Subject: Oxygen flow controller for our furnace gas panels

Hello,

We build oxidation furnaces. Each gas panel needs a thermal mass flow controller that measures oxygen and holds the flow at a commanded value. We expect to buy 2,000 a year and aim for about €700 each.

Full scale is 10 standard litres a minute. It must be reached with anything from 50 to 300 kPa across the unit, with the outlet near atmosphere. A new setpoint should settle within 3 seconds. If power fails, the flow must stop, even with 1 MPa upstream and the outlet pumped down. Our own valve gives the final tight shut-off. The gas path must stand 1 MPa and be clean enough for oxygen. The gas box runs at 5 to 50 °C.

The panel already exists. Gas runs from right to left, 12.7 mm above the panel, between 1/4 inch metal-gasket face seals. We need male ends with 9/16-18 UNF threads, and 124 ±1 mm over the sealing beads. Two M4 screws come up through the panel, 69 mm apart along the line and 18 mm across it. Seen from above, the right-hand one is further back. You have 45 mm across the line and 150 mm of height. Please stay under 1.5 kg.

Our cable ends in a 20-way card-edge socket, pushed on from above: 2 x 10 contacts at 2.54 mm, for a card 1.6 mm thick and 27.6 mm wide, with a key 4.3 mm off centre towards the outlet. It brings +15 V and -15 V. Setpoint and output are both 0 to 5 V. The unit may draw 5 W at most.

We overhaul these units ourselves, so whatever clogs or wears must come out and be replaceable.

Regards,
Purchasing, furnace division

The designer's answer:

**What the oxygen line asks**

1. **Three load cases set the sizes.** Full flow is 0.24 g/s of oxygen. At the lowest drop, 50 kPa into atmosphere, it needs about 0.95 mm² of opening at a discharge coefficient of 0.7. The shut valve must hold 1 MPa over vacuum. The gas envelope must bear 1 MPa on top of its clamping loads.

**Fitting valve and sensor on one short block**

2. **Valve and sensor stand side by side along the line.** Electronics above the valve would reach 25.4 + 81.5 + 79.8 = 187 mm, over the 150 mm allowed. Side by side across the line they need 28.4 + 47.4 = 76 mm, over the 45 mm allowed. Along the line they fit a block 76.2 mm long and 39.5 mm wide.

3. **The inlet fitting unscrews; the outlet is welded.** The screen and flow divider must come out for overhaul, and they leave through the inlet. Nothing leaves through the outlet, so a weld saves a seal there.

**Measuring 10 litres with a hair-thin tube**

4. **The heated wires stay outside the gas.** A hot wire in the stream would put wire and varnish in oxygen. Instead, two windings sit on a 316L capillary of 0.6 mm outside and 0.3 mm inside diameter. Each gives 0.0125² x 180 = 0.03 W. Flow cools the first and warms the second.

5. **A bundle of 37 tubes carries the main flow.** The sensor's share stays constant only if both paths are laminar. One open 6 mm bore would run at a Reynolds number near 2,500. Tubes of 0.8 mm bore run at about 500. By tube friction the split is (37 x 0.8⁴/35) : (0.3⁴/63), about 3,400 to 1. End losses bring it to an estimated 2,400 to 1, to be measured.

6. **The price aim decides how the bundle is made.** Drilling it from solid means 74,000 holes a year, each 44 diameters deep. Cut stock tube, brazed into a holder, avoids that.

7. **The sensor is shielded.** An aluminium can and felt keep draughts off the windings. Its three leads are soldered, because a plug's changing contact resistance would shift the zero.

**A valve that shuts itself and opens in proportion**

8. **A spring-closed solenoid controls the flow.** A motor-driven needle would stay open when power fails.

9. **The orifice is 1.5 mm.** Its 1.77 mm² covers the 0.95 mm² needed; a 1 mm hole, at 0.79 mm², would not. A 3 mm hole quadruples the gas force. With the same magnet and closing margin, the coil's opening power would rise from about 1.6 to 6.6 W, over the whole allowance.

10. **The return spring closes with about 4.9 N** (3.5 mm at 1.4 N/mm). Pressed by 3 mm it would give 4.2 N, and half a turn of its adjuster could let the valve leak. Gas pushes with 2.5 N on the mean contact circle, or 3.3 N if it reaches the outer edge of the contact. A threaded adjuster changes the force by 1.3 N a turn.

11. **Two flat springs carry the plunger.** A sliding plunger would rub, and oxygen service rules out ordinary oil. The springs hold the armature 0.3 mm clear of its sleeve. Their stiffness also makes lift follow current over most of the 0.4 mm stroke.

12. **The coil stays outside the pressure.** A thin 316L sleeve, welded to the flange and to a 430 stainless core, separates it from the gas. The mild steel housing and flux ring close the magnetic circuit. A 0.45 mm non-magnetic shim keeps the armature from sticking to the core.

13. **The nut's pull runs through the sleeve.** At 0.6 Nm it pulls about 0.6/(0.2 x 0.00635) = 470 N. Gas on the core adds 113 N. The weld lap, 0.5 mm long on a 12 mm circle, then carries 583/18.8 = 31 MPa in shear.

**Covers and mass**

14. **The sensor and board get a drawn aluminium cover, 1 mm thick.** A milled steel one with 3 mm walls would weigh 0.4 kg instead of 0.05 kg. That would take the estimated 1.26 kg past the limit.

15. **Stainless steel goes where gas goes.** The housing is plated mild steel; the sensor base, bracket and cover are aluminium. This serves the price.

**Making 2,000 a year**

- Block and valve flange: milled from 316L. Passages are straight drillings that meet; seal faces and their bores share a set-up.
- Fittings, holder, seat, poppet, rings, sleeve and adjuster: turned from 316L. Armature and core: turned from 430. The threads of inlet fitting, seat and poppet have reliefs. Seat, poppet and adjuster have spanner flats, and the clamp ring has a slot for its key.
- Flat springs: laser-cut from hard 301 strip, with webs wider than the strip is thick.
- Housing: milled, bored from below, then plated; its pocket has round corners.
- Flux ring: turned and slotted. Nut: turned from 303.
- Cover and sensor can: deep-drawn from 3003, with round corners and openings cut afterwards.
- Sensor base: milled. Bracket: laser-cut and bent.
- Bobbin and bezel: injection-moulded, with draft.
- Valve pad: FKM cured in the poppet's dovetail.
- Divider tubes and capillary: cut from drawn 316L tube; the capillary is bent once it is wound. Its end sleeves are turned from 316L.
- Stop shim: laser-cut from 316L sheet. Return spring: coiled from 304 wire. Felt: die-cut. Coil: wound on its bobbin.
- Main board: FR4, routed, with the customer's card edge.
- Bought: FKM O-rings, screws, clinch nuts, inlet screen, gap shims, wave washer, grommet and wire.

**Assembly, from the gas path outwards**

1. Weld the outlet to the block, the screen into the inlet fitting, and flange, sleeve and core into one stem. Braze the tubes into the holder. Clean everything for oxygen.
2. Insert the flow divider, then the inlet fitting, each with its O-ring. Screw in the valve seat.
3. Stack poppet, flat springs, spacers, gap shim, armature and stop shim. Clamp the stack in the stem while a mandrel centres the armature.
4. Screw the stem to the block and check the lift. Add return spring and adjuster.
5. Wind the straight capillary, bend it and weld it into its end sleeves. Add support board, felt and can, then screw the sensor and bracket down.
6. Fit the main board, flux ring, coil and leads, then the wave washer.
7. Fit the cover, the housing and last the nut.
8. Leak-test, set the closing force one turn in from the leak point, tighten the nut while holding the adjuster by its flats, test the shut-off and calibrate.

**Check against the request**

- 10 litres a minute at 50 to 300 kPa: by estimate not met at 50 kPa with a hot coil on a low supply. The orifice has the area, and the estimated lift needed there is 0.29 of 0.4 mm. At that lift the springs push back with about 10 N. That would take about 460 ampere-turns at the gap of full lift, and takes more at this wider gap, while such a coil gives an estimated 460. Softer flat springs are needed, and then a flow test. Into vacuum, full flow needs about 100 kPa absolute at the inlet.
- Settling in 3 s: to be tested. The sensor lags an estimated 4 to 5 s, so the amplifier's lead must be matched to it on the first units.
- Shut without power at 1 MPa: to be tested, as the margin is thin. At the nominal setting the spring gives 4.9 N against 3.3 N at worst, or 3.6 N if the 1 MPa is gauge pressure. Backing the adjuster out by one turn uses that up, and it can go two turns. So each unit's adjuster is turned in by one turn from the point where the shut valve leaks at 1 MPa gauge into vacuum, and the shut-off is tested once the nut is tight. Half a turn, 0.65 N, would be too little: if the pad sets by 0.07 mm, as deep as the seat bites, up to 0.07 x (1.4 + 2 x 3.4/0.4) = 1.3 N is lost. One turn gives just that and leaves nothing in hand. At full lift the magnet pulls against 4.9 + 0.6 + 2 x 3.4 = 12.3 N. A pull of 8.2 N takes an estimated 415 ampere-turns, so 12.3 N takes about 415 x √(12.3/8.2) = 508, more than a hot coil gives on a low supply. Softer flat springs would ease both and must be designed before release. The coil must then be checked hot and on a low supply, and again for any unit set above 4.9 N.
- 1 MPa in the gas path: to be proven by a pressure test. The stem's weld sees 31 MPa, and the flange screws see (434 + 470)/4 = 226 N each, or 45 MPa, besides preload. Every unit is leak-tested.
- Oxygen cleanliness: wetted pieces are stainless steel and FKM, cleaned before assembly; to be verified.
- 5 to 50 °C: to be tested.
- Length 124 mm (±1 allowed), axis 12.7 mm, 9/16-18 UNF port threads, foot (two M4, 69 x 18 mm apart, the right one further back) and the card's outline (27.6 x 1.6 mm, key 4.3 mm towards the outlet): met as drawn. The contacts at 2.54 mm come with the board's artwork.
- Width 39.5 of 45 mm and height 134.2 of 150 mm: met.
- Mass: estimated 1.26 kg, to be weighed.
- Signals of 0 to 5 V on ±15 V: provided by the board, to be tested.
- Power: 15 V x (25 + 260) mA = 4.3 W at most; to be confirmed by measurement.
- Overhaul: met. The screen comes out with its fitting and is replaced with it; flow divider, seat, plunger, coil and sensor come out too. Setting the closing force, the shut-off test and recalibration follow.
- 2,000 a year: the processes are chosen for it.
- €700: not costed. The cut-tube bundle, the plain steel and aluminium outside the gas, and standard seals and screws serve it.

Weak spots: the flat springs reach an estimated 705 MPa at their slot ends at full lift and need a life test. A hot coil on a low supply gives an estimated 460 ampere-turns against 508 for full lift, so the valve would not open fully as drawn. The cover is a deep draw, and its thinning must be tried before release.

design.py (build123d, millimetres) builds the pieces and their assembly, and ends with product, the parts list, where each made piece names the folder of its shop programs. Its other words: bodies: what moves as one, the first standing still; joins: how the copies of a body hold; joints: a tree, each at 0 in the pose drawn; after: joints that move first; flexible: thin and springy; stops: copies that meet at the end of a range; springs: their two ends; order: each copy with the way it comes from, and how far; show: about six seconds of the product at work; along: threaded on before the wire is fixed; in_place: wound, tied or threaded where it sits; yearly: how many are made in a year; spec: the ratings, loads, sizes and flows of such a product; harnesses: wires and cables with their ends, holds and runs, cut to length. Part 1 of 2:

FILE: design.py
"""Thermal mass flow controller, 10 SLM of oxygen, with a normally closed solenoid valve. Gas runs from +x to -x."""
import math

from build123d import *


# Threads: major diameter, pitch, tap drill
M3, M4, M6 = (3, 0.5, 2.5), (4, 0.7, 3.3), (6, 1, 5)
UNF_1_4, UNF_9_16 = (6.35, 0.907, 5.5), (14.29, 1.411, 12.9)
M10_FINE, M19_FINE = (10, 1, 9), (19, 0.75, 18.25)
M3_CLEAR = 3.4
EDGE, SLIP = 0.3, 0.03  # edge break; play of a welded or bonded spigot
GLAND_1, GLAND_15 = 0.75, 1.15  # gland depths for O-ring cords of 1 and 1.5
GROOVE_1, GROOVE_15, LEAD_IN = 1.5, 2, 0.7  # their groove widths; length of the cone that leads them into a bore

# Base block, 3 x 1 inch
BLOCK_L, BLOCK_H = 76.2, 25.4
BLOCK_W = 39.5  # also the depth of housing and cover; the press needs so much to draw the cover's height
OVER_BEADS, AXIS_Z = 124, 12.7
FOOT_HOLES = [(-34.5, -9), (34.5, 9)]  # MFC foot, two M4
FOOT_TAP, FOOT_DRILL = 6, 8.1
SCREW_TAP, SCREW_DRILL = 9, 10.5  # for the valve and sensor screws
INLET_GLAND_D, INLET_TAP = 17.5, 11.2
HEAD_DEPTH, SEAL_BORE, TAIL_BORE, TAIL_DEPTH = 21, 12, 9.6, 57  # take the bypass
FEED_D, FEED_DEPTH = 6, 63  # from the bypass to the seat
SEAT_GLAND_D, SEAT_TAP = 8.4, 7.6
DROP_D, DROP_OFFSET = 3, 6.4  # from the valve chamber to the outlet
FLANGE_GROOVE_D = 21.5  # middle of the groove
SOCKET_DEPTH = 2  # takes the outlet's neck and is fused to its foot; the drill's cone leaves no slit behind it
SAMPLE_D, SAMPLE_PITCH = 1.5, 18  # to and from the sensor

# Fittings: face seal 1/4 male; lengths run from the top of the bead
PORT_D, BEAD_D, BEAD_H, BEAD_W = 4.6, 7.85, 0.4, 2
BEAD_R = BEAD_H / 2 + BEAD_W**2 / (8 * BEAD_H)
NOSE_D, NOSE_L, THREAD_END = 12.2, 4.8, 12.8
HEX_AF, HEX_START, HEX_CLOCK = 19.05, 15.7, 7
FITTING_L = (OVER_BEADS - BLOCK_L) / 2
STUD_RELIEF, STUD_THREAD, STUD_L = 2.4, 9, 11.7  # the inlet's end in the block
DIFFUSER_D, DIFFUSER_DEPTH = 9, 3  # spreads the gas over the screen

# Bypass: a fine screen in the fitting, then a holder with the sampling chamber and a brazed bundle of tubes
INLET_SCREEN_D, SCREEN_RECESS, SCREEN_T = 10.4, 10.5, 0.3
TUBE_D, TUBE_WALL, TUBE_L, TUBE_RINGS = 1, 0.1, 35, 3
BUNDLE_AF = 6.35
HOLDER_D, HOLDER_COLLAR, HOLDER_HEAD, HOLDER_L, HOLDER_TAIL_D, HOLDER_PLAY = 12.8, 1.5, 16, 26, 8.8, 0.2
CHAMBER_DEPTH, PULLER_TAP, SAMPLE_Z = 8, 4, 6.5
HOLDER_GROOVE_D, HOLDER_GROOVE_Z = SEAL_BORE - 2 * GLAND_15, 12

# Valve housing, stud and nut
HOUSING_L, HOUSING_H, HOUSING_R, HOUSING_EDGE = 28.4, 74, 2, 0.4  # the nut seats it on the block, which takes its knocks
VALVE_X = (HOUSING_L - BLOCK_L) / 2
STUD_TOP, STUD_HOLE, STUD_AF, STUD_FLATS, STUD_CLOCK = 81.5, 6.6, 5.5, 3.7, -35
NUT_D, NUT_H, NUT_SLOT_W, NUT_SLOT_DEPTH, NUT_CLOCK = 9.5, 3.8, 1.5, 1, 72
SKIRT_WALL, SKIRT_DEPTH, SKIRT_R = 1.5, 14, 4.2  # hides the flange
COIL_BORE, COIL_DEPTH, POLE_BORE, POLE_DEPTH = 25, 68.5, 13.2, 72
POLE_PLAY = 0.4  # over the core's top
WINDOW_W, WINDOW_H = 8, 23  # in housing and cover; it ends above the bend of the coil's leads

# Valve; heights run from the top of the block
LIFT = 0.4
ORIFICE_D, RIM_D, SEAT_D, SEAT_HEAD, SEAT_TOP, SEAT_STEM = 1.5, 1.9, 9.5, 2.5, 3.5, 6
SEAT_THROAT, SEAT_AF, SEAT_FLATS_Z = 2.5, 7, 1
PAD_D, PAD_ROOT_D, PAD_T, PAD_BITE = 4, 4.6, 1, 0.07  # 75 Shore A, in a dovetail
CHAMBER_D, SPACER_BORE, SPACER_D, SPACER_H = 16, 18, 17.9, 8
LEAF_D, LEAF_T, LEAF_HOLE, LEAF_SLOT_W = 17.95, 0.2, 4, 1.6  # its four arms stiffen as they stretch: 3.4 N at full lift
LEAF_ROWS = [(4.95, 0, 151), (7.35, 90, 161)]  # two slots in each: radius, middle, arc
LEAF_SLOTS = [(radius, middle + turn, arc) for radius, middle, arc in LEAF_ROWS for turn in (0, 180)]
LOWER_LEAF_Z = 6
SPACER_Z = LOWER_LEAF_Z + LEAF_T
UPPER_LEAF_Z = SPACER_Z + SPACER_H
STACK_TOP = UPPER_LEAF_Z + LEAF_T
CLAMP_H, CLAMP_THREAD, CLAMP_TAP, CLAMP_DRILL, CLAMP_SLOT_W, CLAMP_SLOT_DEPTH = 5.6, 3, 4.55, 5.7, 2, 1
HUB_D, HUB_BORE = 8, 4.1
GAP_SHIM_T = 0.3  # picked from 0.1 to 0.5: it raises the armature, and so sets the lift and the magnet's gap
POPPET_AF, POPPET_PILOT, POPPET_THREAD = 7, 1.5, 5.5
POPPET_Z = SEAT_TOP - PAD_BITE
POPPET_H = LOWER_LEAF_Z - POPPET_Z
FLANGE_L, FLANGE_W, FLANGE_H, FLANGE_R = 24.8, 34, 10, 4
BOSS_D, BOSS_TOP, ROOF_Z = 21, 17.5, 15.7
FLANGE_SCREWS = (17, 26)
SLEEVE_D, SLEEVE_BORE, LIP_D, LIP_T = 13, 12, 14.5, 0.5
POLE_NOSE, SLEEVE_LAP = 1.5, 0.5  # the weld melts the whole lap
ARMATURE_D, ARMATURE_L = 11.4, 17.5  # it hangs on the two flat springs, 0.3 clear of the sleeve
PILOT_DEPTH, ARMATURE_TAP, ARMATURE_DRILL, VENT_D = 2.2, 8, 9.5, 1.5
PIN_D, PIN_L = 3.3, 2
SHIM_D, SHIM_HOLE, SHIM_T = 10, 3.5, 0.45  # non-magnetic: keeps the armature from sticking to the core
SPRING_D, SPRING_WIRE, SPRING_BORE, SPRING_L, SPRING_FREE = 4.5, 0.5, 5, 9.5, 13
CORE_TAP, CORE_DRILL = 10.5, 12.5
ADJUSTER_THREAD, ADJUSTER_GROOVE_Z = 17, 1.5  # it sets the closing force: 1.3 N a turn, two turns each way
ADJUSTER_GROOVE_D = SPRING_BORE - 2 * GLAND_1
ARMATURE_Z = STACK_TOP + GAP_SHIM_T
POPPET_SHANK = ARMATURE_Z + POPPET_PILOT - POPPET_Z
SHIM_Z = ARMATURE_Z + ARMATURE_L
SPRING_Z = SHIM_Z + SHIM_T
CORE_Z, ADJUSTER_Z = SPRING_Z + LIFT, SPRING_Z + SPRING_L
SLEEVE_L = CORE_Z + POLE_NOSE + SLEEVE_LAP - ROOF_Z
CORE_L, ADJUSTER_L = POLE_DEPTH - POLE_PLAY - CORE_Z, STUD_TOP - ADJUSTER_Z
FLUX_D, FLUX_H = 24.85, 8
LEAD_SLOT_W, LEAD_SLOT_R, COIL_LEADS_D = 3, 11.2, 2.3  # the slot takes both leads in their sleeve
WAVE_D, WAVE_BORE, WAVE_T, WAVE_H = 22, 15.2, 0.25, 0.9
BOBBIN_D, BOBBIN_BARREL, BOBBIN_CHEEK, DRAFT = 24.5, 15.4, 1.3, 0.6
BOBBIN_ROOT_R, BOBBIN_MOUTH_R = 0.6, 1.5
GATE_FLAT_Y = BOBBIN_D / 2 - 0.6  # a flat on the cheeks keeps the gate's vestige clear of the housing
BOBBIN_Z = BOSS_TOP + FLUX_H
BOBBIN_L = COIL_DEPTH - WAVE_H - BOBBIN_Z
BOBBIN_MOUTH = POLE_BORE + BOBBIN_L * math.tan(math.radians(DRAFT))
COIL_D, COIL_L = 23.8, BOBBIN_L - 2 * BOBBIN_CHEEK

# Cover
COVER_L, COVER_H, COVER_R = 47.4, 98.2, 3.2
COVER_X = (BLOCK_L - COVER_L) / 2
COVER_T, COVER_Z = 1, 0.05  # pushed aside, its rim lands on the block before the bezel meets the card
COVER_SCREW_Z, COVER_HOLE, COVER_SINK = 4, 4.2, 5.6

# Card edge, 2 x 10 places at 2.54, and its bezel
BOARD_T, BOARD_Y, BOARD_TOP = 1.6, -6, 108.8
TONGUE_W, TONGUE_CORNER, FINGER_PITCH, FINGER_W = 27.6, 1, 2.54, 1.4
KEY_X, KEY_W, KEY_DEPTH = 4.3, 2.4, 11
BEZEL_L, BEZEL_T, BEZEL_BODY_L = 31.8, 1, 29.6
BEZEL_W, BEZEL_BODY_W, BEZEL_DEPTH, BEZEL_R, BEZEL_PLAY, BEZEL_FUNNEL = 6.4, 4.4, 2.8, 0.5, 0.2, 0.7
BARB_L, BARB_H, BARB_Z = 12, 0.45, -1.05
COVER_SLOT = (BEZEL_BODY_L + 0.2, BEZEL_BODY_W + 0.2)

# Main board and bracket
BOARD_W, BOARD_Z, BOARD_H = 42, 29, 64
BOARD_SCREW_PITCH, BOARD_SCREW_Y, BOARD_HOLE = 20, 4.5, 3.2
WIRE_PITCH, SENSOR_PADS, COIL_HEADER = 3.6, (0, 13), (15, 13.5)
RELIEF_Y, RELIEF_HOLE, RELIEF_NOTCH_W = 7, 2.5, 8  # the sensor's leads pass a hole of the board and a notch of the bracket
TRIMMERS, TRIMMER_HOLE = {"zero": (15, 25), "span": (15, 35), "linearity": (15, 45), "pedestal": (15, 55)}, 5
BRACKET_L, BRACKET_H, BRACKET_T, BRACKET_R, CLINCH_HOLE = 30, 30.5, 1.5, 1.5, 4.2
GROMMET_X, GROMMET_Y, GROMMET_Z, GROMMET_HOLE = -20.5, 0.5, 17, 5  # on a tab of the bracket, clear of the cover
TAB_W, TAB_R, TAB_MOUTH, TAB_JAW = 16, 1, 4, 5  # the grommet's hole is open to the back, so the coil's plug passes no hole
STRAP_Y, STRAP_Z, STRAP_HOLE, STRAP_BAR = 12, 24, 4, 3  # the tab ends in a bar for the cable tie

# Sensor
BASE_L, BASE_H, BASE_R, BASE_PLAY = 30, 8, 2, 0.15
BASE_W = BLOCK_W - 2 * (COVER_T + BASE_PLAY)
BASE_SCREWS = (20, 29)
BASE_TAP, BASE_DRILL, BASE_SINK = 8.2, 9.7, 4.4
RECESS_D, COLLAR_T, SHANK_D, SHANK_BORE = 5, 1, 2, 1  # the collars follow their O-rings into recesses of the block
WELD_LIP_D, WELD_LIP_H = 1, 0.3
CAPILLARY_D, CAPILLARY_WALL, CAPILLARY_R, CAPILLARY_TOP = 0.6, 0.15, 2, 22
WINDING_D, WINDING_L, WINDING_GAP = 0.8, 5, 0.6
SUPPORT_L, SUPPORT_H, SUPPORT_T = 21, 11, 0.8
TIE_Y, TIE_WIRE, TIE_TURNS = 2.5, 0.2, 6
SUPPORT_Y = CAPILLARY_D / 2 + TIE_WIRE
CAN_L, CAN_W, CAN_H, CAN_T, CAN_R, CAN_Z = 24, 12, 20, 0.5, 3, 7
CAN_NOTCH_W, CAN_NOTCH_Z, CAN_GLUE = 4, 2, 0.1
LEAD_PITCH, TAIL_PITCH = 1.6, WINDING_GAP / 2 + WINDING_L  # pads of the support board: behind the notch, and under the windings' ends
BATT_L, BATT_H, BATT_T = 19, 7, 4
CAPILLARY_Z = -COLLAR_T - WELD_LIP_H
SUPPORT_Z = CAN_Z + CAN_GLUE + SUPPORT_H / 2
BATT_Z = SUPPORT_Z + (SUPPORT_H + BATT_H) / 2
BRACKET_FOOT = BASE_W / 2 + BOARD_Y - BOARD_T / 2
FOOT_HOLE_Y = (BASE_W - BASE_SCREWS[1]) / 2 - BRACKET_FOOT
CLINCH_Z = BOARD_Z + BOARD_SCREW_Y - BASE_H
LEAD_Z, TAIL_Z = CAN_Z + CAN_GLUE + CAN_NOTCH_Z, CAPILLARY_TOP - WINDING_D / 2
RELIEF_Z = BOARD_Z + RELIEF_Y
TAB_HOLE_Y, TAB_Z = GROMMET_Y - BOARD_Y + BOARD_T / 2, GROMMET_Z - BASE_H
TAB_L = STRAP_Y + STRAP_BAR / 2 - BOARD_Y + BOARD_T / 2
STRAP_HOLE_Y = TAB_L - STRAP_BAR - STRAP_HOLE / 2

# Places along the main bore
HOLDER_X = BLOCK_L / 2 - STUD_L - HOLDER_PLAY
SEAL_DEPTH = STUD_L + HOLDER_PLAY + HOLDER_HEAD
DROP_X = VALVE_X - DROP_OFFSET
OUTLET_DEPTH = BLOCK_L / 2 + DROP_X + 1

# Outlines of the turned pieces: diameter, z
FACE_SEAL = [(NOSE_D - 1, -BEAD_H), (NOSE_D, -BEAD_H - 0.5), (NOSE_D, -NOSE_L), (UNF_9_16[0], -NOSE_L - 0.6),
             (UNF_9_16[0], 1.1 - THREAD_END), (NOSE_D, -THREAD_END)]
OUTLET = [*FACE_SEAL[:-1], (NOSE_D - SLIP, -THREAD_END), (NOSE_D - SLIP, -FITTING_L - SOCKET_DEPTH)]
INLET = [*FACE_SEAL, (NOSE_D, -HEX_START), (HEX_AF - 0.5, -HEX_START), (HEX_AF + 3.5, -HEX_START - 1.1)]
INLET_STUD = [(d, -FITTING_L - z) for d, z in [
    (HEX_AF + 3.5, 0), (NOSE_D, 0), (NOSE_D, STUD_RELIEF - 0.6), (UNF_9_16[0], STUD_RELIEF + 0.5), (UNF_9_16[0], STUD_THREAD - 0.6),
    (NOSE_D, STUD_THREAD), (NOSE_D, STUD_L - EDGE), (NOSE_D - 2 * EDGE, STUD_L)]]
HOLDER = [(HOLDER_D, 0), (HOLDER_D, HOLDER_COLLAR), (SEAL_BORE - 0.1, HOLDER_COLLAR), (SEAL_BORE - 0.1, HOLDER_HEAD - EDGE),
          (SEAL_BORE - 0.7, HOLDER_HEAD), (HOLDER_TAIL_D, HOLDER_HEAD), (HOLDER_TAIL_D, HOLDER_L)]
WELD_LIP = [(WELD_LIP_D, CAPILLARY_Z), (WELD_LIP_D, -COLLAR_T), (RECESS_D - 0.4, -COLLAR_T), (RECESS_D - 0.1, EDGE - COLLAR_T)]
END_SLEEVE = [(RECESS_D - 0.1, 0), (SHANK_D - SLIP, 0), (SHANK_D - SLIP, CAN_Z - 0.4), (SHANK_D - 0.2, CAN_Z)]
SEAT = [(4.6, -SEAT_STEM), (M6[0], 0.7 - SEAT_STEM), (M6[0], -1.8), (4.6, -1), (4.6, 0), (SEAT_D, 0), (SEAT_D, SEAT_HEAD)]
SEAT_RIM = [(RIM_D + 2 * (SEAT_TOP - SEAT_HEAD), SEAT_HEAD), (RIM_D, SEAT_TOP)]
POPPET = [(HUB_D, 0), (HUB_D, POPPET_H), (LEAF_HOLE - SLIP, POPPET_H), *[(d, POPPET_SHANK + z) for d, z in [
    (LEAF_HOLE - SLIP, -EDGE), (LEAF_HOLE - 0.4, 0), (2.3, 0), (2.3, 1), (M3[0], 1.4), (M3[0], POPPET_THREAD - 0.4), (2.2, POPPET_THREAD)]]]
CLAMP_RING = [(SPACER_BORE, 0), (M19_FINE[0], 0.4), (M19_FINE[0], CLAMP_THREAD - 0.4), (SPACER_D, CLAMP_THREAD),
              (SPACER_D, CLAMP_H - 0.2), (SPACER_D - 0.2, CLAMP_H)]
ARMATURE = [(HUB_D, 0), (HUB_D, 1), (ARMATURE_D - 2 * EDGE, 1), (ARMATURE_D, 1 + EDGE)]
ARMATURE_POLE = [(ARMATURE_D, ARMATURE_L - 0.2), (ARMATURE_D - 0.4, ARMATURE_L)]
ARMATURE_PIN = [(PIN_D, ARMATURE_L), (PIN_D, ARMATURE_L + PIN_L - EDGE), (PIN_D - 2 * EDGE, ARMATURE_L + PIN_L)]
SLEEVE = [(LIP_D, -LIP_T), (LIP_D, 0), (SLEEVE_D - SLIP, 0), (SLEEVE_D - SLIP, SLEEVE_L)]
CORE_POLE = [(ARMATURE_D, 0), (ARMATURE_D, POLE_NOSE - EDGE), (SLEEVE_BORE - SLIP, POLE_NOSE),
             (SLEEVE_BORE - SLIP, POLE_NOSE + SLEEVE_LAP), (SLEEVE_D, POLE_NOSE + SLEEVE_LAP)]
ADJUSTER_STEM = [(PIN_D - 2 * EDGE, -PIN_L), (PIN_D, EDGE - PIN_L), (PIN_D, 0), (SPRING_BORE - 0.1, 0),
                 (SPRING_BORE - 0.1, ADJUSTER_L - ADJUSTER_THREAD), (UNF_1_4[0], ADJUSTER_L - ADJUSTER_THREAD + 0.7)]
ADJUSTER_STUD = [(UNF_1_4[0], ADJUSTER_L - 0.6), (5.1, ADJUSTER_L)]
NUT = [(NUT_D, 0), (NUT_D, NUT_H - 0.2), (NUT_D - 0.4, NUT_H)]

UP = (Align.CENTER, Align.CENTER, Align.MIN)
DOWN = (Align.CENTER, Align.CENTER, Align.MAX)


def half_section(outline, bore=0):
    """The face between an outline and its bore, to be revolved about z."""
    points = [(bore, outline[0][1]), *outline, (bore, outline[-1][1])]
    with BuildSketch(Plane.XZ) as half:
        Polygon(*[(d / 2, z) for d, z in points], align=None)
    return half.sketch


def drilled_hole(diameter, depth):
    """Ends in the point of a 140 degree drill."""
    Hole(diameter / 2, depth)
    with Locations((0, 0, -depth)):
        Cone(0, diameter / 2, diameter / 2 * math.tan(math.radians(20)), align=DOWN, mode=Mode.SUBTRACT)


def tapped_hole(thread, tap_depth, drill_depth):
    Hole(thread[0] / 2, tap_depth)
    drilled_hole(thread[2], drill_depth)


def lead_in(mouth, bore, depth):
    with Locations((0, 0, -depth)):
        Cone(bore / 2, mouth / 2, LEAD_IN, align=DOWN, mode=Mode.SUBTRACT)


def ring(outer, bore, height):
    with BuildPart() as part:
        Cylinder(outer / 2, height, align=UP)
        Hole(bore / 2)
    return part.part


def rounded_box(length, width, height, radius):
    with BuildPart() as box:
        with BuildSketch():
            RectangleRounded(length, width, radius)
        extrude(amount=height)
        fillet(box.edges().group_by(Axis.Z)[-1], radius - 0.2)
    return box.part


def drawn_shell(length, width, height, radius, wall):
    with BuildPart() as shell:
        add(rounded_box(length, width, height, radius))
        offset(amount=-wall, openings=shell.faces().sort_by(Axis.Z)[0])
    return shell.part


def make_base_block():
    with BuildPart() as block:
        Box(BLOCK_L, BLOCK_W, BLOCK_H, align=UP)
        fillet(block.edges().filter_by(Axis.Z), 2 * EDGE)
        chamfer(block.edges().filter_by(Plane.XY), EDGE)
        with Locations(Plane((BLOCK_L / 2, 0, AXIS_Z), z_dir=(1, 0, 0))):
            Hole(INLET_GLAND_D / 2, GLAND_15)
            CounterBoreHole(UNF_9_16[2] / 2, UNF_9_16[0] / 2, INLET_TAP, HEAD_DEPTH)
            Hole(SEAL_BORE / 2, SEAL_DEPTH)
            lead_in(HOLDER_D, SEAL_BORE, HEAD_DEPTH)
            Hole(TAIL_BORE / 2, TAIL_DEPTH)
            drilled_hole(FEED_D, FEED_DEPTH)
        with Locations(Plane((-BLOCK_L / 2, 0, AXIS_Z), z_dir=(-1, 0, 0))):
            drilled_hole(NOSE_D, SOCKET_DEPTH)
            drilled_hole(PORT_D, OUTLET_DEPTH)
        with Locations((DROP_X, 0, BLOCK_H)):
            drilled_hole(DROP_D, BLOCK_H - AXIS_Z)
        with Locations((VALVE_X, 0, BLOCK_H)):
            Hole(SEAT_GLAND_D / 2, GLAND_1)
            tapped_hole(M6, SEAT_TAP, BLOCK_H - AXIS_Z)
            with GridLocations(*FLANGE_SCREWS, 2, 2):
                tapped_hole(M3, SCREW_TAP, SCREW_DRILL)
        with Locations((VALVE_X, 0, BLOCK_H - GLAND_15)):
            add(ring(FLANGE_GROOVE_D + GROOVE_15, FLANGE_GROOVE_D - GROOVE_15, GLAND_15), mode=Mode.SUBTRACT)
        with Locations((COVER_X, 0, BLOCK_H)):
            with GridLocations(SAMPLE_PITCH, 0, 2, 1):
                Hole(RECESS_D / 2, COLLAR_T + GLAND_1)
                Hole(SAMPLE_D / 2, BLOCK_H - AXIS_Z)
            with GridLocations(*BASE_SCREWS, 2, 2):
                tapped_hole(M3, SCREW_TAP, SCREW_DRILL)
        with Locations(*FOOT_HOLES):
            tapped_hole(M4, FOOT_TAP, FOOT_DRILL)
    return block.part


def bead_section():
    with BuildSketch(Plane.XZ) as bead:
        with Locations((BEAD_D / 2, -BEAD_R)):
            Circle(BEAD_R)
    return bead.sketch


def make_inlet_fitting():
    with BuildPart() as fitting:
        revolve(half_section(INLET + INLET_STUD, PORT_D), Axis.Z)
        with BuildSketch():
            RegularPolygon(HEX_AF / 2, 6, major_radius=False)
        extrude(amount=-FITTING_L - STUD_L, mode=Mode.INTERSECT)
        revolve(bead_section(), Axis.Z)
        with Locations((0, 0, -FITTING_L - STUD_L)):
            Hole(DIFFUSER_D / 2, DIFFUSER_DEPTH)
            Hole(SCREEN_RECESS / 2, SCREEN_T)
    return fitting.part


def make_outlet_fitting():
    with BuildPart() as fitting:
        revolve(half_section(OUTLET, PORT_D), Axis.Z)
        revolve(bead_section(), Axis.Z)
    return fitting.part


def make_inlet_screen():
    with BuildPart() as screen:
        with BuildSketch():
            Circle(INLET_SCREEN_D / 2)
            with Locations([at for at in GridLocations(0.8, 0.8, 10, 10) if at.position.length < DIFFUSER_D / 2 - 0.5]):
                Rectangle(0.65, 0.65, mode=Mode.SUBTRACT)
        extrude(amount=SCREEN_T)
    return screen.part


def make_bypass_holder():
    with BuildPart() as holder:
        revolve(half_section(HOLDER), Axis.Z)
        with Locations((0, 0, HOLDER_GROOVE_Z)):
            add(ring(HOLDER_D, HOLDER_GROOVE_D, GROOVE_15), mode=Mode.SUBTRACT)
        Hole(M10_FINE[2] / 2, CHAMBER_DEPTH)
        Hole(M10_FINE[0] / 2, PULLER_TAP)
        with BuildSketch():
            RegularPolygon(BUNDLE_AF / 2, 6, major_radius=False)
        extrude(amount=HOLDER_L, mode=Mode.SUBTRACT)
        with Locations(Plane((0, 0, SAMPLE_Z), z_dir=(1, 0, 0))):
            Hole(SAMPLE_D / 2)  # the sensor's share gathers behind the collar
    return holder.part


def make_bypass_tube():
    return ring(TUBE_D, TUBE_D - 2 * TUBE_WALL, TUBE_L)


def make_valve_seat():
    with BuildPart() as seat:
        revolve(half_section(SEAT + SEAT_RIM, ORIFICE_D), Axis.Z)
        with Locations((0, 0, -SEAT_STEM)):
            Hole(SEAT_THROAT / 2, SEAT_STEM)
        with Locations((0, 0, SEAT_FLATS_Z)), GridLocations(0, SEAT_AF + SEAT_D, 1, 2):
            Box(SEAT_D, SEAT_D, SEAT_HEAD, align=UP, mode=Mode.SUBTRACT)  # spanner flats
    return seat.part


def make_valve_pad():
    with BuildPart() as pad:
        Cone(PAD_D / 2, PAD_ROOT_D / 2, PAD_T, align=UP)
    return pad.part


def make_poppet():
    with BuildPart() as poppet:
        revolve(half_section(POPPET), Axis.Z)
        add(make_valve_pad(), mode=Mode.SUBTRACT)
        with GridLocations(0, POPPET_AF + HUB_D, 1, 2):
            Box(HUB_D, HUB_D, POPPET_H, align=UP, mode=Mode.SUBTRACT)  # spanner flats
    return poppet.part


def make_spacer_ring():
    return ring(SPACER_D, CHAMBER_D, SPACER_H)


def make_hub_spacer():
    return ring(HUB_D, HUB_BORE, SPACER_H)


def make_clamp_ring():
    with BuildPart() as clamp:
        revolve(half_section(CLAMP_RING, CHAMBER_D), Axis.Z)
        Box(FLANGE_L, CLAMP_SLOT_W, CLAMP_SLOT_DEPTH, align=UP, mode=Mode.SUBTRACT)  # for the key
    return clamp.part


def make_flat_spring():
    with BuildPart() as leaf:
        with BuildSketch():
            Circle(LEAF_D / 2)
            Circle(LEAF_HOLE / 2, mode=Mode.SUBTRACT)
            for radius, middle, span in LEAF_SLOTS:
                with BuildLine(mode=Mode.PRIVATE):
                    arc = CenterArc((0, 0), radius, middle - span / 2, span)
                SlotArc(arc, LEAF_SLOT_W, mode=Mode.SUBTRACT)
        extrude(amount=LEAF_T)
    return leaf.part


def make_armature():
    with BuildPart() as armature:
        revolve(half_section(ARMATURE + ARMATURE_POLE + ARMATURE_PIN, VENT_D), Axis.Z)
        with Locations(Rot(180, 0, 0)):
            Hole(LEAF_HOLE / 2, PILOT_DEPTH)
            tapped_hole(M3, ARMATURE_TAP, ARMATURE_DRILL)
    return armature.part


def make_gap_shim():
    return ring(HUB_D, LEAF_HOLE, GAP_SHIM_T)


def make_stop_shim():
    return ring(SHIM_D, SHIM_HOLE, SHIM_T)


def make_return_spring():
    return ring(SPRING_D, SPRING_D - 2 * SPRING_WIRE, SPRING_L)


def make_valve_flange():
    with BuildPart() as flange:
        with BuildSketch():
            RectangleRounded(FLANGE_L, FLANGE_W, FLANGE_R)
        extrude(amount=FLANGE_H)
        Cylinder(BOSS_D / 2, BOSS_TOP, align=UP)
        Hole(M19_FINE[0] / 2, CLAMP_TAP)
        Hole(M19_FINE[2] / 2, CLAMP_DRILL)
        Hole(SPACER_BORE / 2, STACK_TOP)
        Hole(CHAMBER_D / 2, ROOF_Z)
        Hole(SLEEVE_D / 2)
        with GridLocations(*FLANGE_SCREWS, 2, 2):
            Hole(M3_CLEAR / 2)
    return flange.part


def make_valve_sleeve():
    with BuildPart() as sleeve:
        revolve(half_section(SLEEVE, SLEEVE_BORE), Axis.Z)
    return sleeve.part


def make_core():
    with BuildPart() as core:
        revolve(half_section([*CORE_POLE, (SLEEVE_D, CORE_L)], SPRING_BORE), Axis.Z)
        with Locations((0, 0, CORE_L)):
            CounterBoreHole(UNF_1_4[2] / 2, UNF_1_4[0] / 2, CORE_TAP, CORE_DRILL)
            lead_in(UNF_1_4[2], SPRING_BORE, CORE_DRILL)
    return core.part


def make_adjuster():
    with BuildPart() as adjuster:
        revolve(half_section(ADJUSTER_STEM + ADJUSTER_STUD), Axis.Z)
        with Locations((0, 0, ADJUSTER_GROOVE_Z)):
            add(ring(SPRING_BORE, ADJUSTER_GROOVE_D, GROOVE_1), mode=Mode.SUBTRACT)
        with Locations((0, 0, ADJUSTER_L)), GridLocations(0, STUD_AF + NUT_D, 1, 2):
            Box(NUT_D, NUT_D, STUD_FLATS, align=DOWN, mode=Mode.SUBTRACT)  # spanner flats
    return adjuster.part


def lead_slot():
    with BuildSketch() as slot:
        SlotCenterPoint((COIL_BORE / 2, 0), (LEAD_SLOT_R, 0), LEAD_SLOT_W)
    return slot.sketch


def make_flux_ring():
    with BuildPart() as flux:
        add(ring(FLUX_D, POLE_BORE, FLUX_H))
        extrude(lead_slot(), FLUX_H, mode=Mode.SUBTRACT)
    return flux.part


def make_bobbin():
    with BuildPart() as bobbin:
        with BuildSketch(Plane.XZ) as section:
            Polygon((POLE_BORE / 2, 0), (BOBBIN_BARREL / 2, 0), (BOBBIN_BARREL / 2, COIL_L / 2), (BOBBIN_D / 2, COIL_L / 2 + 0.2),
                    (BOBBIN_D / 2, BOBBIN_L / 2), (BOBBIN_MOUTH / 2, BOBBIN_L / 2), align=None)
            fillet(section.vertices().sort_by_distance((BOBBIN_BARREL / 2, COIL_L / 2, 0))[0], BOBBIN_ROOT_R)
            fillet(section.vertices().sort_by_distance((BOBBIN_MOUTH / 2, BOBBIN_L / 2, 0))[0], BOBBIN_MOUTH_R)
            mirror(about=Plane.XZ)
        revolve(axis=Axis.Z)
        with Locations((0, GATE_FLAT_Y)):
            Box(BOBBIN_D, BOBBIN_D, BOBBIN_L, align=(Align.CENTER, Align.MIN, Align.CENTER), mode=Mode.SUBTRACT)
        with BuildSketch():
            with Locations(((BOBBIN_D + BOBBIN_BARREL) / 4 + 0.1, 0)):
                Trapezoid(LEAD_SLOT_W, (BOBBIN_D - BOBBIN_BARREL) / 2, 85, rotation=90)  # lets the start lead out at the barrel
        extrude(amount=-BOBBIN_L / 2, mode=Mode.SUBTRACT)
    return bobbin.part


def make_valve_coil():
    with BuildPart() as coil:
        add(ring(COIL_D, BOBBIN_BARREL, COIL_L))
        fillet(coil.edges().filter_by(GeomType.CIRCLE).sort_by(SortBy.RADIUS)[:2], BOBBIN_ROOT_R)
    return coil.part


def make_valve_housing():
    with BuildPart() as housing:
        with BuildSketch():
            RectangleRounded(HOUSING_L, BLOCK_W, HOUSING_R)
        extrude(amount=HOUSING_H)
        chamfer(housing.edges().filter_by(Plane.XY), HOUSING_EDGE)
        with BuildSketch():
            RectangleRounded(HOUSING_L - 2 * SKIRT_WALL, BLOCK_W - 2 * SKIRT_WALL, SKIRT_R)
        extrude(amount=SKIRT_DEPTH, mode=Mode.SUBTRACT)
        Hole(COIL_BORE / 2, COIL_DEPTH)
        Hole(POLE_BORE / 2, POLE_DEPTH)
        Hole(STUD_HOLE / 2)
        Box(HOUSING_L, WINDOW_W, WINDOW_H, align=(Align.MIN, Align.CENTER, Align.MIN), mode=Mode.SUBTRACT)
    return housing.part


def make_slotted_nut():
    with BuildPart() as nut:
        revolve(half_section(NUT, UNF_1_4[0]), Axis.Z)
        with Locations((0, 0, NUT_H)):
            Box(2 * NUT_D, NUT_SLOT_W, NUT_SLOT_DEPTH, align=DOWN, mode=Mode.SUBTRACT)
    return nut.part


def make_sensor_base():
    with BuildPart() as base:
        with BuildSketch():
            RectangleRounded(BASE_L, BASE_W, BASE_R)
        extrude(amount=BASE_H)
        with BuildSketch(Plane.XY.offset(CAN_Z)):
            RectangleRounded(CAN_L + 2 * CAN_GLUE, CAN_W + 2 * CAN_GLUE, CAN_R + CAN_GLUE)
        extrude(amount=BASE_H, mode=Mode.SUBTRACT)
        with GridLocations(SAMPLE_PITCH, 0, 2, 1):
            Hole(SHANK_D / 2)
        with GridLocations(*BASE_SCREWS, 2, 2):
            Hole(M3_CLEAR / 2)
        with Locations([Plane((0, side * BASE_W / 2, COVER_SCREW_Z), z_dir=(0, side, 0)) for side in (-1, 1)]):
            CounterSinkHole(M3[0] / 2, BASE_SINK / 2, BASE_TAP, 90)
            Hole(M3[2] / 2, BASE_DRILL)
    return base.part


def make_end_sleeve():
    with BuildPart() as sleeve:
        revolve(half_section(WELD_LIP + END_SLEEVE, CAPILLARY_D), Axis.Z)
        with Locations((0, 0, CAN_Z)):
            drilled_hole(SHANK_BORE, CAN_Z - COLLAR_T)
    return sleeve.part


def make_capillary():
    x = SAMPLE_PITCH / 2
    with BuildPart() as capillary:
        with BuildLine(Plane.XZ):
            FilletPolyline((x, CAPILLARY_Z), (x, CAPILLARY_TOP), (-x, CAPILLARY_TOP), (-x, CAPILLARY_Z), radius=CAPILLARY_R)
        with BuildSketch(Plane.XY.offset(CAPILLARY_Z)):
            with Locations((x, 0)):
                Circle(CAPILLARY_D / 2)
                Circle(CAPILLARY_D / 2 - CAPILLARY_WALL, mode=Mode.SUBTRACT)
        sweep()
    return capillary.part


def make_sensor_winding():
    return ring(WINDING_D, CAPILLARY_D, WINDING_L)


def make_support_board():
    with BuildPart() as support:
        Box(SUPPORT_L, SUPPORT_H, SUPPORT_T, align=UP)
    return support.part


def make_tie_wire():
    """Wrapped round a leg of the capillary; its ends lie on a pad of the support board."""
    with BuildPart() as tie:
        Cylinder(SUPPORT_Y, TIE_TURNS * TIE_WIRE)
        with Locations((0, SUPPORT_Y - TIE_WIRE / 2)):
            Box(1.8, TIE_WIRE, 2 * TIE_WIRE)
        Hole(CAPILLARY_D / 2)
    return tie.part


def make_batting():
    with BuildPart() as batting:
        Box(BATT_L, BATT_H, BATT_T, align=UP)
    return batting.part


def make_sensor_can():
    with BuildPart() as can:
        add(drawn_shell(CAN_L, CAN_W, CAN_H, CAN_R, CAN_T))
        with BuildSketch(Plane.XZ):
            SlotCenterToCenter(2 * CAN_NOTCH_Z, CAN_NOTCH_W, rotation=90)
        extrude(amount=-CAN_W, mode=Mode.SUBTRACT)
    return can.part


def make_bracket():
    """The origin is the heel, under the face that carries the board."""
    with BuildPart() as bracket:
        with BuildSketch(Plane.YZ) as side:
            Rectangle(BRACKET_FOOT, BRACKET_H, align=(Align.MAX, Align.MIN))
            with Locations((-BRACKET_T, BRACKET_T)):
                Rectangle(BRACKET_FOOT, BRACKET_H, align=(Align.MAX, Align.MIN), mode=Mode.SUBTRACT)
            fillet(side.vertices().sort_by_distance((-BRACKET_T, BRACKET_T, 0))[0], BRACKET_R)
            fillet(side.vertices().sort_by_distance((0, 0, 0))[0], BRACKET_R + BRACKET_T)
        extrude(amount=BRACKET_L / 2, both=True)
        with BuildSketch(Plane.XY.offset(TAB_Z - TAB_JAW)) as tab:
            inner = GROMMET_X + BRACKET_T
            Polygon((0, -BRACKET_T), (0, 0), (inner, 0), (inner, TAB_L), (GROMMET_X, TAB_L), (GROMMET_X, -BRACKET_T), align=None)
            fillet(tab.vertices().sort_by_distance((inner, 0, 0))[0], BRACKET_R)
            fillet(tab.vertices().sort_by_distance((GROMMET_X, -BRACKET_T, 0))[0], BRACKET_R + BRACKET_T)
        extrude(amount=TAB_W)
        with BuildSketch(Plane.YZ.offset(GROMMET_X)):
            with Locations((TAB_HOLE_Y, TAB_Z)):
                Circle(GROMMET_HOLE / 2)
                Rectangle(TAB_L, TAB_MOUTH, align=(Align.MIN, Align.CENTER))
            with Locations((TAB_HOLE_Y + TAB_JAW, TAB_Z)):
                Rectangle(TAB_L, TAB_JAW, align=(Align.MIN, Align.MAX))
            with Locations((STRAP_HOLE_Y, STRAP_Z - BASE_H)):
                Circle(STRAP_HOLE / 2)
        extrude(amount=BRACKET_T, mode=Mode.SUBTRACT)
        fillet(bracket.edges().filter_by(Axis.X).sort_by(Axis.Y)[-4:], TAB_R)
        with BuildSketch(Plane.XZ):
            SlotCenterPoint((0, BRACKET_H), (0, RELIEF_Z - BASE_H), RELIEF_NOTCH_W)
        extrude(amount=BRACKET_T, mode=Mode.SUBTRACT)
        with Locations((0, FOOT_HOLE_Y)), GridLocations(BASE_SCREWS[0], 0, 2, 1):
            Hole(M3_CLEAR / 2)
        with Locations(Plane.XZ * Pos(0, CLINCH_Z)), GridLocations(BOARD_SCREW_PITCH, 0, 2, 1):
            Hole(CLINCH_HOLE / 2)
    return bracket.part


def make_main_board():
    top = BOARD_TOP - BOARD_Z
    with BuildPart() as board:
        with BuildSketch() as outline:
            Rectangle(BOARD_W, BOARD_H, align=(Align.CENTER, Align.MIN))
            Rectangle(TONGUE_W, top, align=(Align.CENTER, Align.MIN))
            fillet(outline.vertices().sort_by_distance((0, BOARD_H, 0))[:2], TONGUE_CORNER)
            chamfer(outline.vertices().group_by(Axis.Y)[-1], TONGUE_CORNER)
            with Locations((KEY_X, top)):
                SlotOverall(2 * KEY_DEPTH, KEY_W, rotation=90, mode=Mode.SUBTRACT)
        extrude(amount=BOARD_T)
        with Locations((0, BOARD_SCREW_Y)), GridLocations(BOARD_SCREW_PITCH, 0, 2, 1):
            Hole(BOARD_HOLE / 2)
        with Locations((0, RELIEF_Y)):
            Hole(RELIEF_HOLE / 2)
    return board.part


def make_cover():
    with BuildPart() as cover:
        with Locations((0, 0, COVER_Z)):
            add(drawn_shell(COVER_L, BLOCK_W, COVER_H - COVER_Z, COVER_R, COVER_T))
        with BuildSketch():
            with Locations((0, BOARD_Y)):
                RectangleRounded(*COVER_SLOT, BEZEL_R)
        extrude(amount=COVER_H, mode=Mode.SUBTRACT)
        with BuildSketch(Plane.YZ):
            SlotOverall(2 * WINDOW_H, WINDOW_W, rotation=90)
        extrude(amount=-COVER_L, mode=Mode.SUBTRACT)
        with Locations([Plane((-x, BLOCK_W / 2, BOARD_Z + y), z_dir=(0, 1, 0)) for x, y in TRIMMERS.values()]):
            Hole(TRIMMER_HOLE / 2, 2 * COVER_T)
        with Locations([Plane((0, side * BLOCK_W / 2, COVER_SCREW_Z), z_dir=(0, side, 0)) for side in (-1, 1)]):
            CounterSinkHole(COVER_HOLE / 2, COVER_SINK / 2, 2 * COVER_T, 90)
    return cover.part


def bezel_slot():
    with BuildPart() as slot:
        with BuildSketch(Plane.XY.offset(-BEZEL_DEPTH)):
            Rectangle(TONGUE_W + 2 * BEZEL_PLAY, BOARD_T + 2 * BEZEL_PLAY)
        extrude(amount=BEZEL_DEPTH + BEZEL_T, taper=DRAFT)
        with BuildSketch(Plane.YZ):
            with Locations((0, -BEZEL_DEPTH)):
                Trapezoid(BOARD_T + 2 * (BEZEL_PLAY + BEZEL_FUNNEL), BEZEL_T, 45, align=(Align.CENTER, Align.MIN))  # finds the tongue
        extrude(amount=TONGUE_W / 2 + BEZEL_PLAY, both=True)
    return slot.part


def make_bezel():
    wall = BEZEL_BODY_W / 2
    with BuildPart() as bezel:
        Box(BEZEL_L, BEZEL_W, BEZEL_T, align=UP)
        with BuildSketch():
            RectangleRounded(BEZEL_BODY_L, BEZEL_BODY_W, BEZEL_R)
        extrude(amount=-BEZEL_DEPTH)
        with BuildSketch(Plane.YZ):
            Polygon((-wall, -BEZEL_DEPTH), (wall, -BEZEL_DEPTH), (wall + BARB_H, BARB_Z), (-wall - BARB_H, BARB_Z), align=None)
        extrude(amount=BARB_L / 2, both=True)
        add(bezel_slot(), mode=Mode.SUBTRACT)
    return bezel.part


def make_o_ring(bore, cord):
    with BuildPart() as o_ring:
        Torus((bore + cord) / 2, cord / 2)
    return o_ring.part


def make_wave_washer():
    def wave(d):
        rise, turns = (WAVE_H - WAVE_T) / 2, [math.radians(a) for a in range(0, 360, 10)]
        return Edge.make_spline([(d / 2 * math.cos(a), d / 2 * math.sin(a), rise + rise * math.cos(3 * a)) for a in turns], periodic=True)

    with BuildPart() as washer:
        extrude(Face.make_surface_from_curves(wave(WAVE_BORE), wave(WAVE_D)), amount=WAVE_T, dir=(0, 0, 1))
    return washer.part


def make_grommet():
    with BuildPart() as grommet:
        with Locations((0, 0, 0.75), (0, 0, -BRACKET_T - 0.75)):
            Cylinder(4, 1.5)
        fillet(grommet.edges(), 0.6)
        Cylinder(GROMMET_HOLE / 2, BRACKET_T, align=DOWN)
        Hole(1.5)
    return grommet.part


def make_cap_screw():
    with BuildPart() as screw:
        Cylinder(2.75, 3, align=UP)
        Cylinder(M3[0] / 2, 16, align=DOWN)
        with BuildSketch(Plane.XY.offset(3)):
            RegularPolygon(1.25, 6, major_radius=False)
        extrude(amount=-1.6, mode=Mode.SUBTRACT)
    return screw.part


def cross_recess(top):
    with BuildPart() as recess:
        with BuildSketch(Plane.XZ, Plane.YZ):
            Polygon((-0.5, top - 1.5), (0.5, top - 1.5), (1.5, top), (-1.5, top), align=None)
        extrude(amount=0.35, both=True)
    return recess.part


def make_board_screw():
    with BuildPart() as screw:
        Cylinder(2.8, 2.4, align=UP)
        fillet(screw.edges().sort_by(Axis.Z)[-1], 1.2)
        Cylinder(M3[0] / 2, 6, align=DOWN)
        add(cross_recess(2.4), mode=Mode.SUBTRACT)
    return screw.part


def make_cover_screw():
    with BuildPart() as screw:
        revolve(half_section([(M3[0], -8), (M3[0], (M3[0] - COVER_SINK) / 2), (5.5, (5.5 - COVER_SINK) / 2), (5.5, 0)]), Axis.Z)
        add(cross_recess(0), mode=Mode.SUBTRACT)
    return screw.part


def make_clinch_nut():
    with BuildPart() as nut:
        revolve(half_section([(CLINCH_HOLE, -0.9), (CLINCH_HOLE, 0), (6.3, 0), (6.3, 1.5)], M3[0]), Axis.Z)
    return nut.part


# The bundle: rows from the bottom of the hexagon up
SPAN = range(-TUBE_RINGS, TUBE_RINGS + 1)
CELLS = [(i, j) for j in SPAN for i in SPAN if abs(i + j) <= TUBE_RINGS]
TUBES = [(TUBE_D * (i + j / 2), TUBE_D * j * math.sqrt(3) / 2) for i, j in CELLS]
OUTERMOST = [TUBE_RINGS in (abs(i), abs(j), abs(i + j)) for i, j in CELLS]
LEAVES = (LOWER_LEAF_Z, UPPER_LEAF_Z)
SIDES = (1, -1)

if __name__ == "__main__":
    def in_bore(x):
        """On the port axis, with z pointing downstream."""
        return Location((x, 0, AXIS_Z), (0, -90, 0))

    def in_valve(z):
        return Pos(VALVE_X, 0, BLOCK_H + z)

    def in_cover(x=0, y=0, z=0):
        return Pos(COVER_X + x, y, BLOCK_H + z)

    upright = Rot(90, 180, 0)  # a board with its parts toward +y
    tube, end_sleeve, winding, tie, batting = make_bypass_tube(), make_end_sleeve(), make_sensor_winding(), make_tie_wire(), make_batting()
    cap_screw, board_screw, cover_screw, clinch_nut = make_cap_screw(), make_board_screw(), make_cover_screw(), make_clinch_nut()
    sensor_seal, flat_spring = make_o_ring(3, 1), make_flat_spring()
    board_holes = [in_cover(s * BOARD_SCREW_PITCH / 2, BOARD_Y, BOARD_Z + BOARD_SCREW_Y) for s in SIDES]
    assembly = Compound(children=[
        Location() * make_base_block(),  # Base block-1
        in_bore(-OVER_BEADS / 2) * make_outlet_fitting(),  # Outlet fitting-1
        in_bore(OVER_BEADS / 2) * Rot(180, 0, -HEX_CLOCK) * make_inlet_fitting(),  # Inlet fitting-1
        in_bore((BLOCK_L - GLAND_15) / 2) * make_o_ring(14, 1.5),  # Fitting O-ring-1
        in_bore(BLOCK_L / 2 - STUD_L + SCREEN_T) * make_inlet_screen(),  # Inlet screen-1
        in_bore(HOLDER_X) * make_bypass_holder(),  # Bypass holder-1
        *[in_bore(HOLDER_X - CHAMBER_DEPTH) * Pos(*at) * tube for at in TUBES],  # Bypass tube
        in_bore(HOLDER_X - HOLDER_GROOVE_Z - GROOVE_15 / 2) * make_o_ring(9.5, 1.5),  # Bypass O-ring-1
        in_valve(-GLAND_1 / 2) * make_o_ring(6, 1),  # Seat O-ring-1
        in_valve(0) * make_valve_seat(),  # Valve seat-1
        in_valve(LOWER_LEAF_Z - CLAMP_H) * Rot(0, 0, 90) * make_clamp_ring(),  # Clamp ring-1
        in_valve(SPACER_Z) * make_spacer_ring(),  # Spacer ring-1
        in_valve(POPPET_Z) * make_valve_pad(),  # Valve pad-1
        in_valve(POPPET_Z) * make_poppet(),  # Poppet-1
        *[in_valve(z) * flat_spring for z in LEAVES],  # Flat spring
        in_valve(SPACER_Z) * make_hub_spacer(),  # Hub spacer-1
        in_valve(STACK_TOP) * make_gap_shim(),  # Gap shim-1
        in_valve(ARMATURE_Z) * make_armature(),  # Armature-1
        in_valve(SHIM_Z) * make_stop_shim(),  # Stop shim-1
        in_valve(SPRING_Z) * make_return_spring(),  # Return spring-1
        in_valve(-GLAND_15 / 2) * make_o_ring(20, 1.5),  # Flange O-ring-1
        in_valve(0) * make_valve_flange(),  # Valve flange-1
        in_valve(ROOF_Z) * make_valve_sleeve(),  # Valve sleeve-1
        in_valve(CORE_Z) * make_core(),  # Core-1
        in_valve(ADJUSTER_Z) * Rot(0, 0, STUD_CLOCK) * make_adjuster(),  # Adjuster-1
        in_valve(ADJUSTER_Z + ADJUSTER_GROOVE_Z + GROOVE_1 / 2) * make_o_ring(3.5, 1),  # Adjuster O-ring-1
        *[in_valve(FLANGE_H) * at * cap_screw for at in GridLocations(*FLANGE_SCREWS, 2, 2)],  # Flange screw
        in_valve(BOSS_TOP) * make_flux_ring(),  # Flux ring-1
        in_valve(BOBBIN_Z + BOBBIN_L / 2) * make_bobbin(),  # Bobbin-1
        in_valve(BOBBIN_Z + BOBBIN_CHEEK) * make_valve_coil(),  # Valve coil-1
        in_valve(BOBBIN_Z + BOBBIN_L) * make_wave_washer(),  # Wave washer-1
        in_valve(0) * make_valve_housing(),  # Valve housing-1
        in_valve(HOUSING_H) * Rot(0, 0, NUT_CLOCK) * make_slotted_nut(),  # Slotted nut-1
        *[in_cover(s * SAMPLE_PITCH / 2, 0, -COLLAR_T - GLAND_1 / 2) * sensor_seal for s in SIDES],  # Sensor O-ring
        in_cover() * make_sensor_base(),  # Sensor base-1
        *[in_cover(s * SAMPLE_PITCH / 2) * end_sleeve for s in SIDES],  # End sleeve
        in_cover() * make_capillary(),  # Capillary-1
        *[in_cover(s * WINDING_GAP / 2, 0, CAPILLARY_TOP) * Rot(0, s * 90, 0) * winding for s in SIDES],  # Sensor winding
        in_cover(0, SUPPORT_Y, SUPPORT_Z) * upright * make_support_board(),  # Support board-1
        *[in_cover(s * SAMPLE_PITCH / 2, 0, SUPPORT_Z + t * TIE_Y) * tie for s in SIDES for t in SIDES],  # Tie wire
        *[in_cover(z=BATT_Z) * Rot(s * 90, 0, 0) * batting for s in SIDES],  # Batting
        in_cover(z=CAN_Z + CAN_GLUE) * make_sensor_can(),  # Sensor can-1
        in_cover(0, BOARD_Y - BOARD_T / 2, BASE_H) * make_bracket(),  # Bracket-1
        *[in_cover(s * BASE_SCREWS[0] / 2, BASE_SCREWS[1] / 2, BASE_H) * cap_screw for s in SIDES],  # Sensor screw
        *[in_cover(s * BASE_SCREWS[0] / 2, -BASE_SCREWS[1] / 2, BASE_H + BRACKET_T) * cap_screw for s in SIDES],  # Sensor screw
        *[at * Rot(90, 0, 0) * Pos(0, 0, BOARD_T / 2 + BRACKET_T) * clinch_nut for at in board_holes],  # Clinch nut
        in_cover(0, BOARD_Y - BOARD_T / 2, BOARD_Z) * upright * make_main_board(),  # Main board-1
        *[at * Rot(-90, 0, 0) * Pos(0, 0, BOARD_T / 2) * board_screw for at in board_holes],  # Board screw
        in_cover() * make_cover(),  # Cover-1
        in_cover(0, BOARD_Y, COVER_H) * make_bezel(),  # Bezel-1
        in_cover(GROMMET_X, GROMMET_Y, GROMMET_Z) * Rot(0, -90, 0) * make_grommet(),  # Grommet-1
        *[in_cover(0, -s * BLOCK_W / 2, COVER_SCREW_Z) * Rot(s * 90, 0, 45) * cover_screw for s in SIDES],  # Cover screw
    ])


def made(folder, material, finish, **more):
    return {"folder": folder, "material": material, "finish": finish, **more}


def thread(size, male, start, end):
    """Between two points, or two heights on the piece's axis."""
    start, end = (list(p) if isinstance(p, tuple) else [0, 0, p] for p in (start, end))
    return {"male": male, "d": size[0], "pitch": size[1], "from": start, "to": end}


def copies(name, count):
    return [f"{name}-{n + 1}" for n in range(count)]


def put(*names, way=(0, 0, 1), travel=30):
    return {"put": list(names), "from": list(way), "travel": travel}


def group(name, first, *steps):
    return {"group": name, "steps": [{"put": [first]}, *steps]}


def under_cover(x, y, z):
    return [COVER_X + x, y, BLOCK_H + z]


def in_lead_slot(z):
    return [VALVE_X + LEAD_SLOT_R, 0, BLOCK_H + z]


SS316, SS430 = "stainless steel 316L", "stainless steel 430"
FKM = {"material": "rubber FKM", "finish": "black rubber"}
A2 = {"material": "stainless steel 304", "finish": "stainless"}
RIGHT, LEFT, BACK, FRONT, ABOVE, BELOW = (1, 0, 0), (-1, 0, 0), (0, 1, 0), (0, -1, 0), (0, 0, 1), (0, 0, -1)
PORT_THREAD = thread(UNF_9_16, True, -NOSE_L, -THREAD_END)
BUNDLE = copies("Bypass tube", len(TUBES))
SENSOR_AMPS, COIL_AMPS = 0.0125, 0.23
# Ends of the sensor windings: net, pad of the support board, {winding: x at which the end leaves it}
TAILS = [("UP", "J2", {1: TAIL_PITCH}), ("MID", "J5", {1: WINDING_GAP / 2, 2: -WINDING_GAP / 2}), ("DOWN", "J6", {2: -TAIL_PITCH})]

product = {
    "name": "Thermal mass flow controller, 10 SLM oxygen",
    "yearly": 2000,
    "pieces": {
        "Base block": made("base_block", SS316, "polished stainless", threads=[
            thread(UNF_9_16, False, (BLOCK_L / 2, 0, AXIS_Z), (BLOCK_L / 2 - INLET_TAP, 0, AXIS_Z)),
            thread(M6, False, (VALVE_X, 0, BLOCK_H), (VALVE_X, 0, BLOCK_H - SEAT_TAP))]),
        "Inlet fitting": made("inlet_fitting", SS316, "polished stainless", threads=[
            PORT_THREAD, thread(UNF_9_16, True, -FITTING_L - STUD_RELIEF, -FITTING_L - STUD_THREAD)]),
        "Outlet fitting": made("outlet_fitting", SS316, "polished stainless", threads=[PORT_THREAD]),
        "Bypass holder": made("bypass_holder", SS316, "stainless", threads=[thread(M10_FINE, False, 0, PULLER_TAP)]),
        "Bypass tube": made("bypass_tube", SS316, "stainless"),
        "Valve seat": made("valve_seat", SS316, "stainless", threads=[thread(M6, True, -1, -SEAT_STEM)]),
        "Spacer ring": made("spacer_ring", SS316, "stainless"),
        "Hub spacer": made("hub_spacer", SS316, "stainless"),
        "Clamp ring": made("clamp_ring", SS316, "stainless", threads=[thread(M19_FINE, True, 0, CLAMP_THREAD)]),
        "Valve pad": {"folder": "valve_pad", **FKM},
        "Poppet": made("poppet", SS316, "stainless", threads=[thread(M3, True, POPPET_SHANK + 1, POPPET_SHANK + POPPET_THREAD)]),
        "Flat spring": made("flat_spring", "stainless spring steel 301", "stainless", flexible=True),
        "Armature": made("armature", SS430, "stainless", threads=[thread(M3, False, PILOT_DEPTH, ARMATURE_TAP)]),
        "Stop shim": made("stop_shim", SS316, "stainless"),
        "Return spring": made("return_spring", "stainless steel 304", "stainless"),
        "Valve flange": made("valve_flange", SS316, "stainless", threads=[thread(M19_FINE, False, 0, CLAMP_TAP)]),
        "Valve sleeve": made("valve_sleeve", SS316, "stainless"),
        "Core": made("core", SS430, "stainless", threads=[thread(UNF_1_4, False, CORE_L, CORE_L - CORE_TAP)]),
        "Adjuster": made("adjuster", SS316, "stainless", threads=[thread(UNF_1_4, True, ADJUSTER_L - ADJUSTER_THREAD, ADJUSTER_L)]),
        "Flux ring": made("flux_ring", "mild steel S235", "nickel"),
        "Bobbin": made("bobbin", "PA6-GF30", "black plastic"),
        "Valve coil": made("valve_coil", "copper winding", "copper"),
        "Valve housing": made("valve_housing", "mild steel S235", "chrome"),
        "Slotted nut": made("slotted_nut", "stainless steel 303", "stainless", threads=[thread(UNF_1_4, False, 0, NUT_H)]),
        "Sensor base": made("sensor_base", "aluminium 6061-T6", "aluminium"),
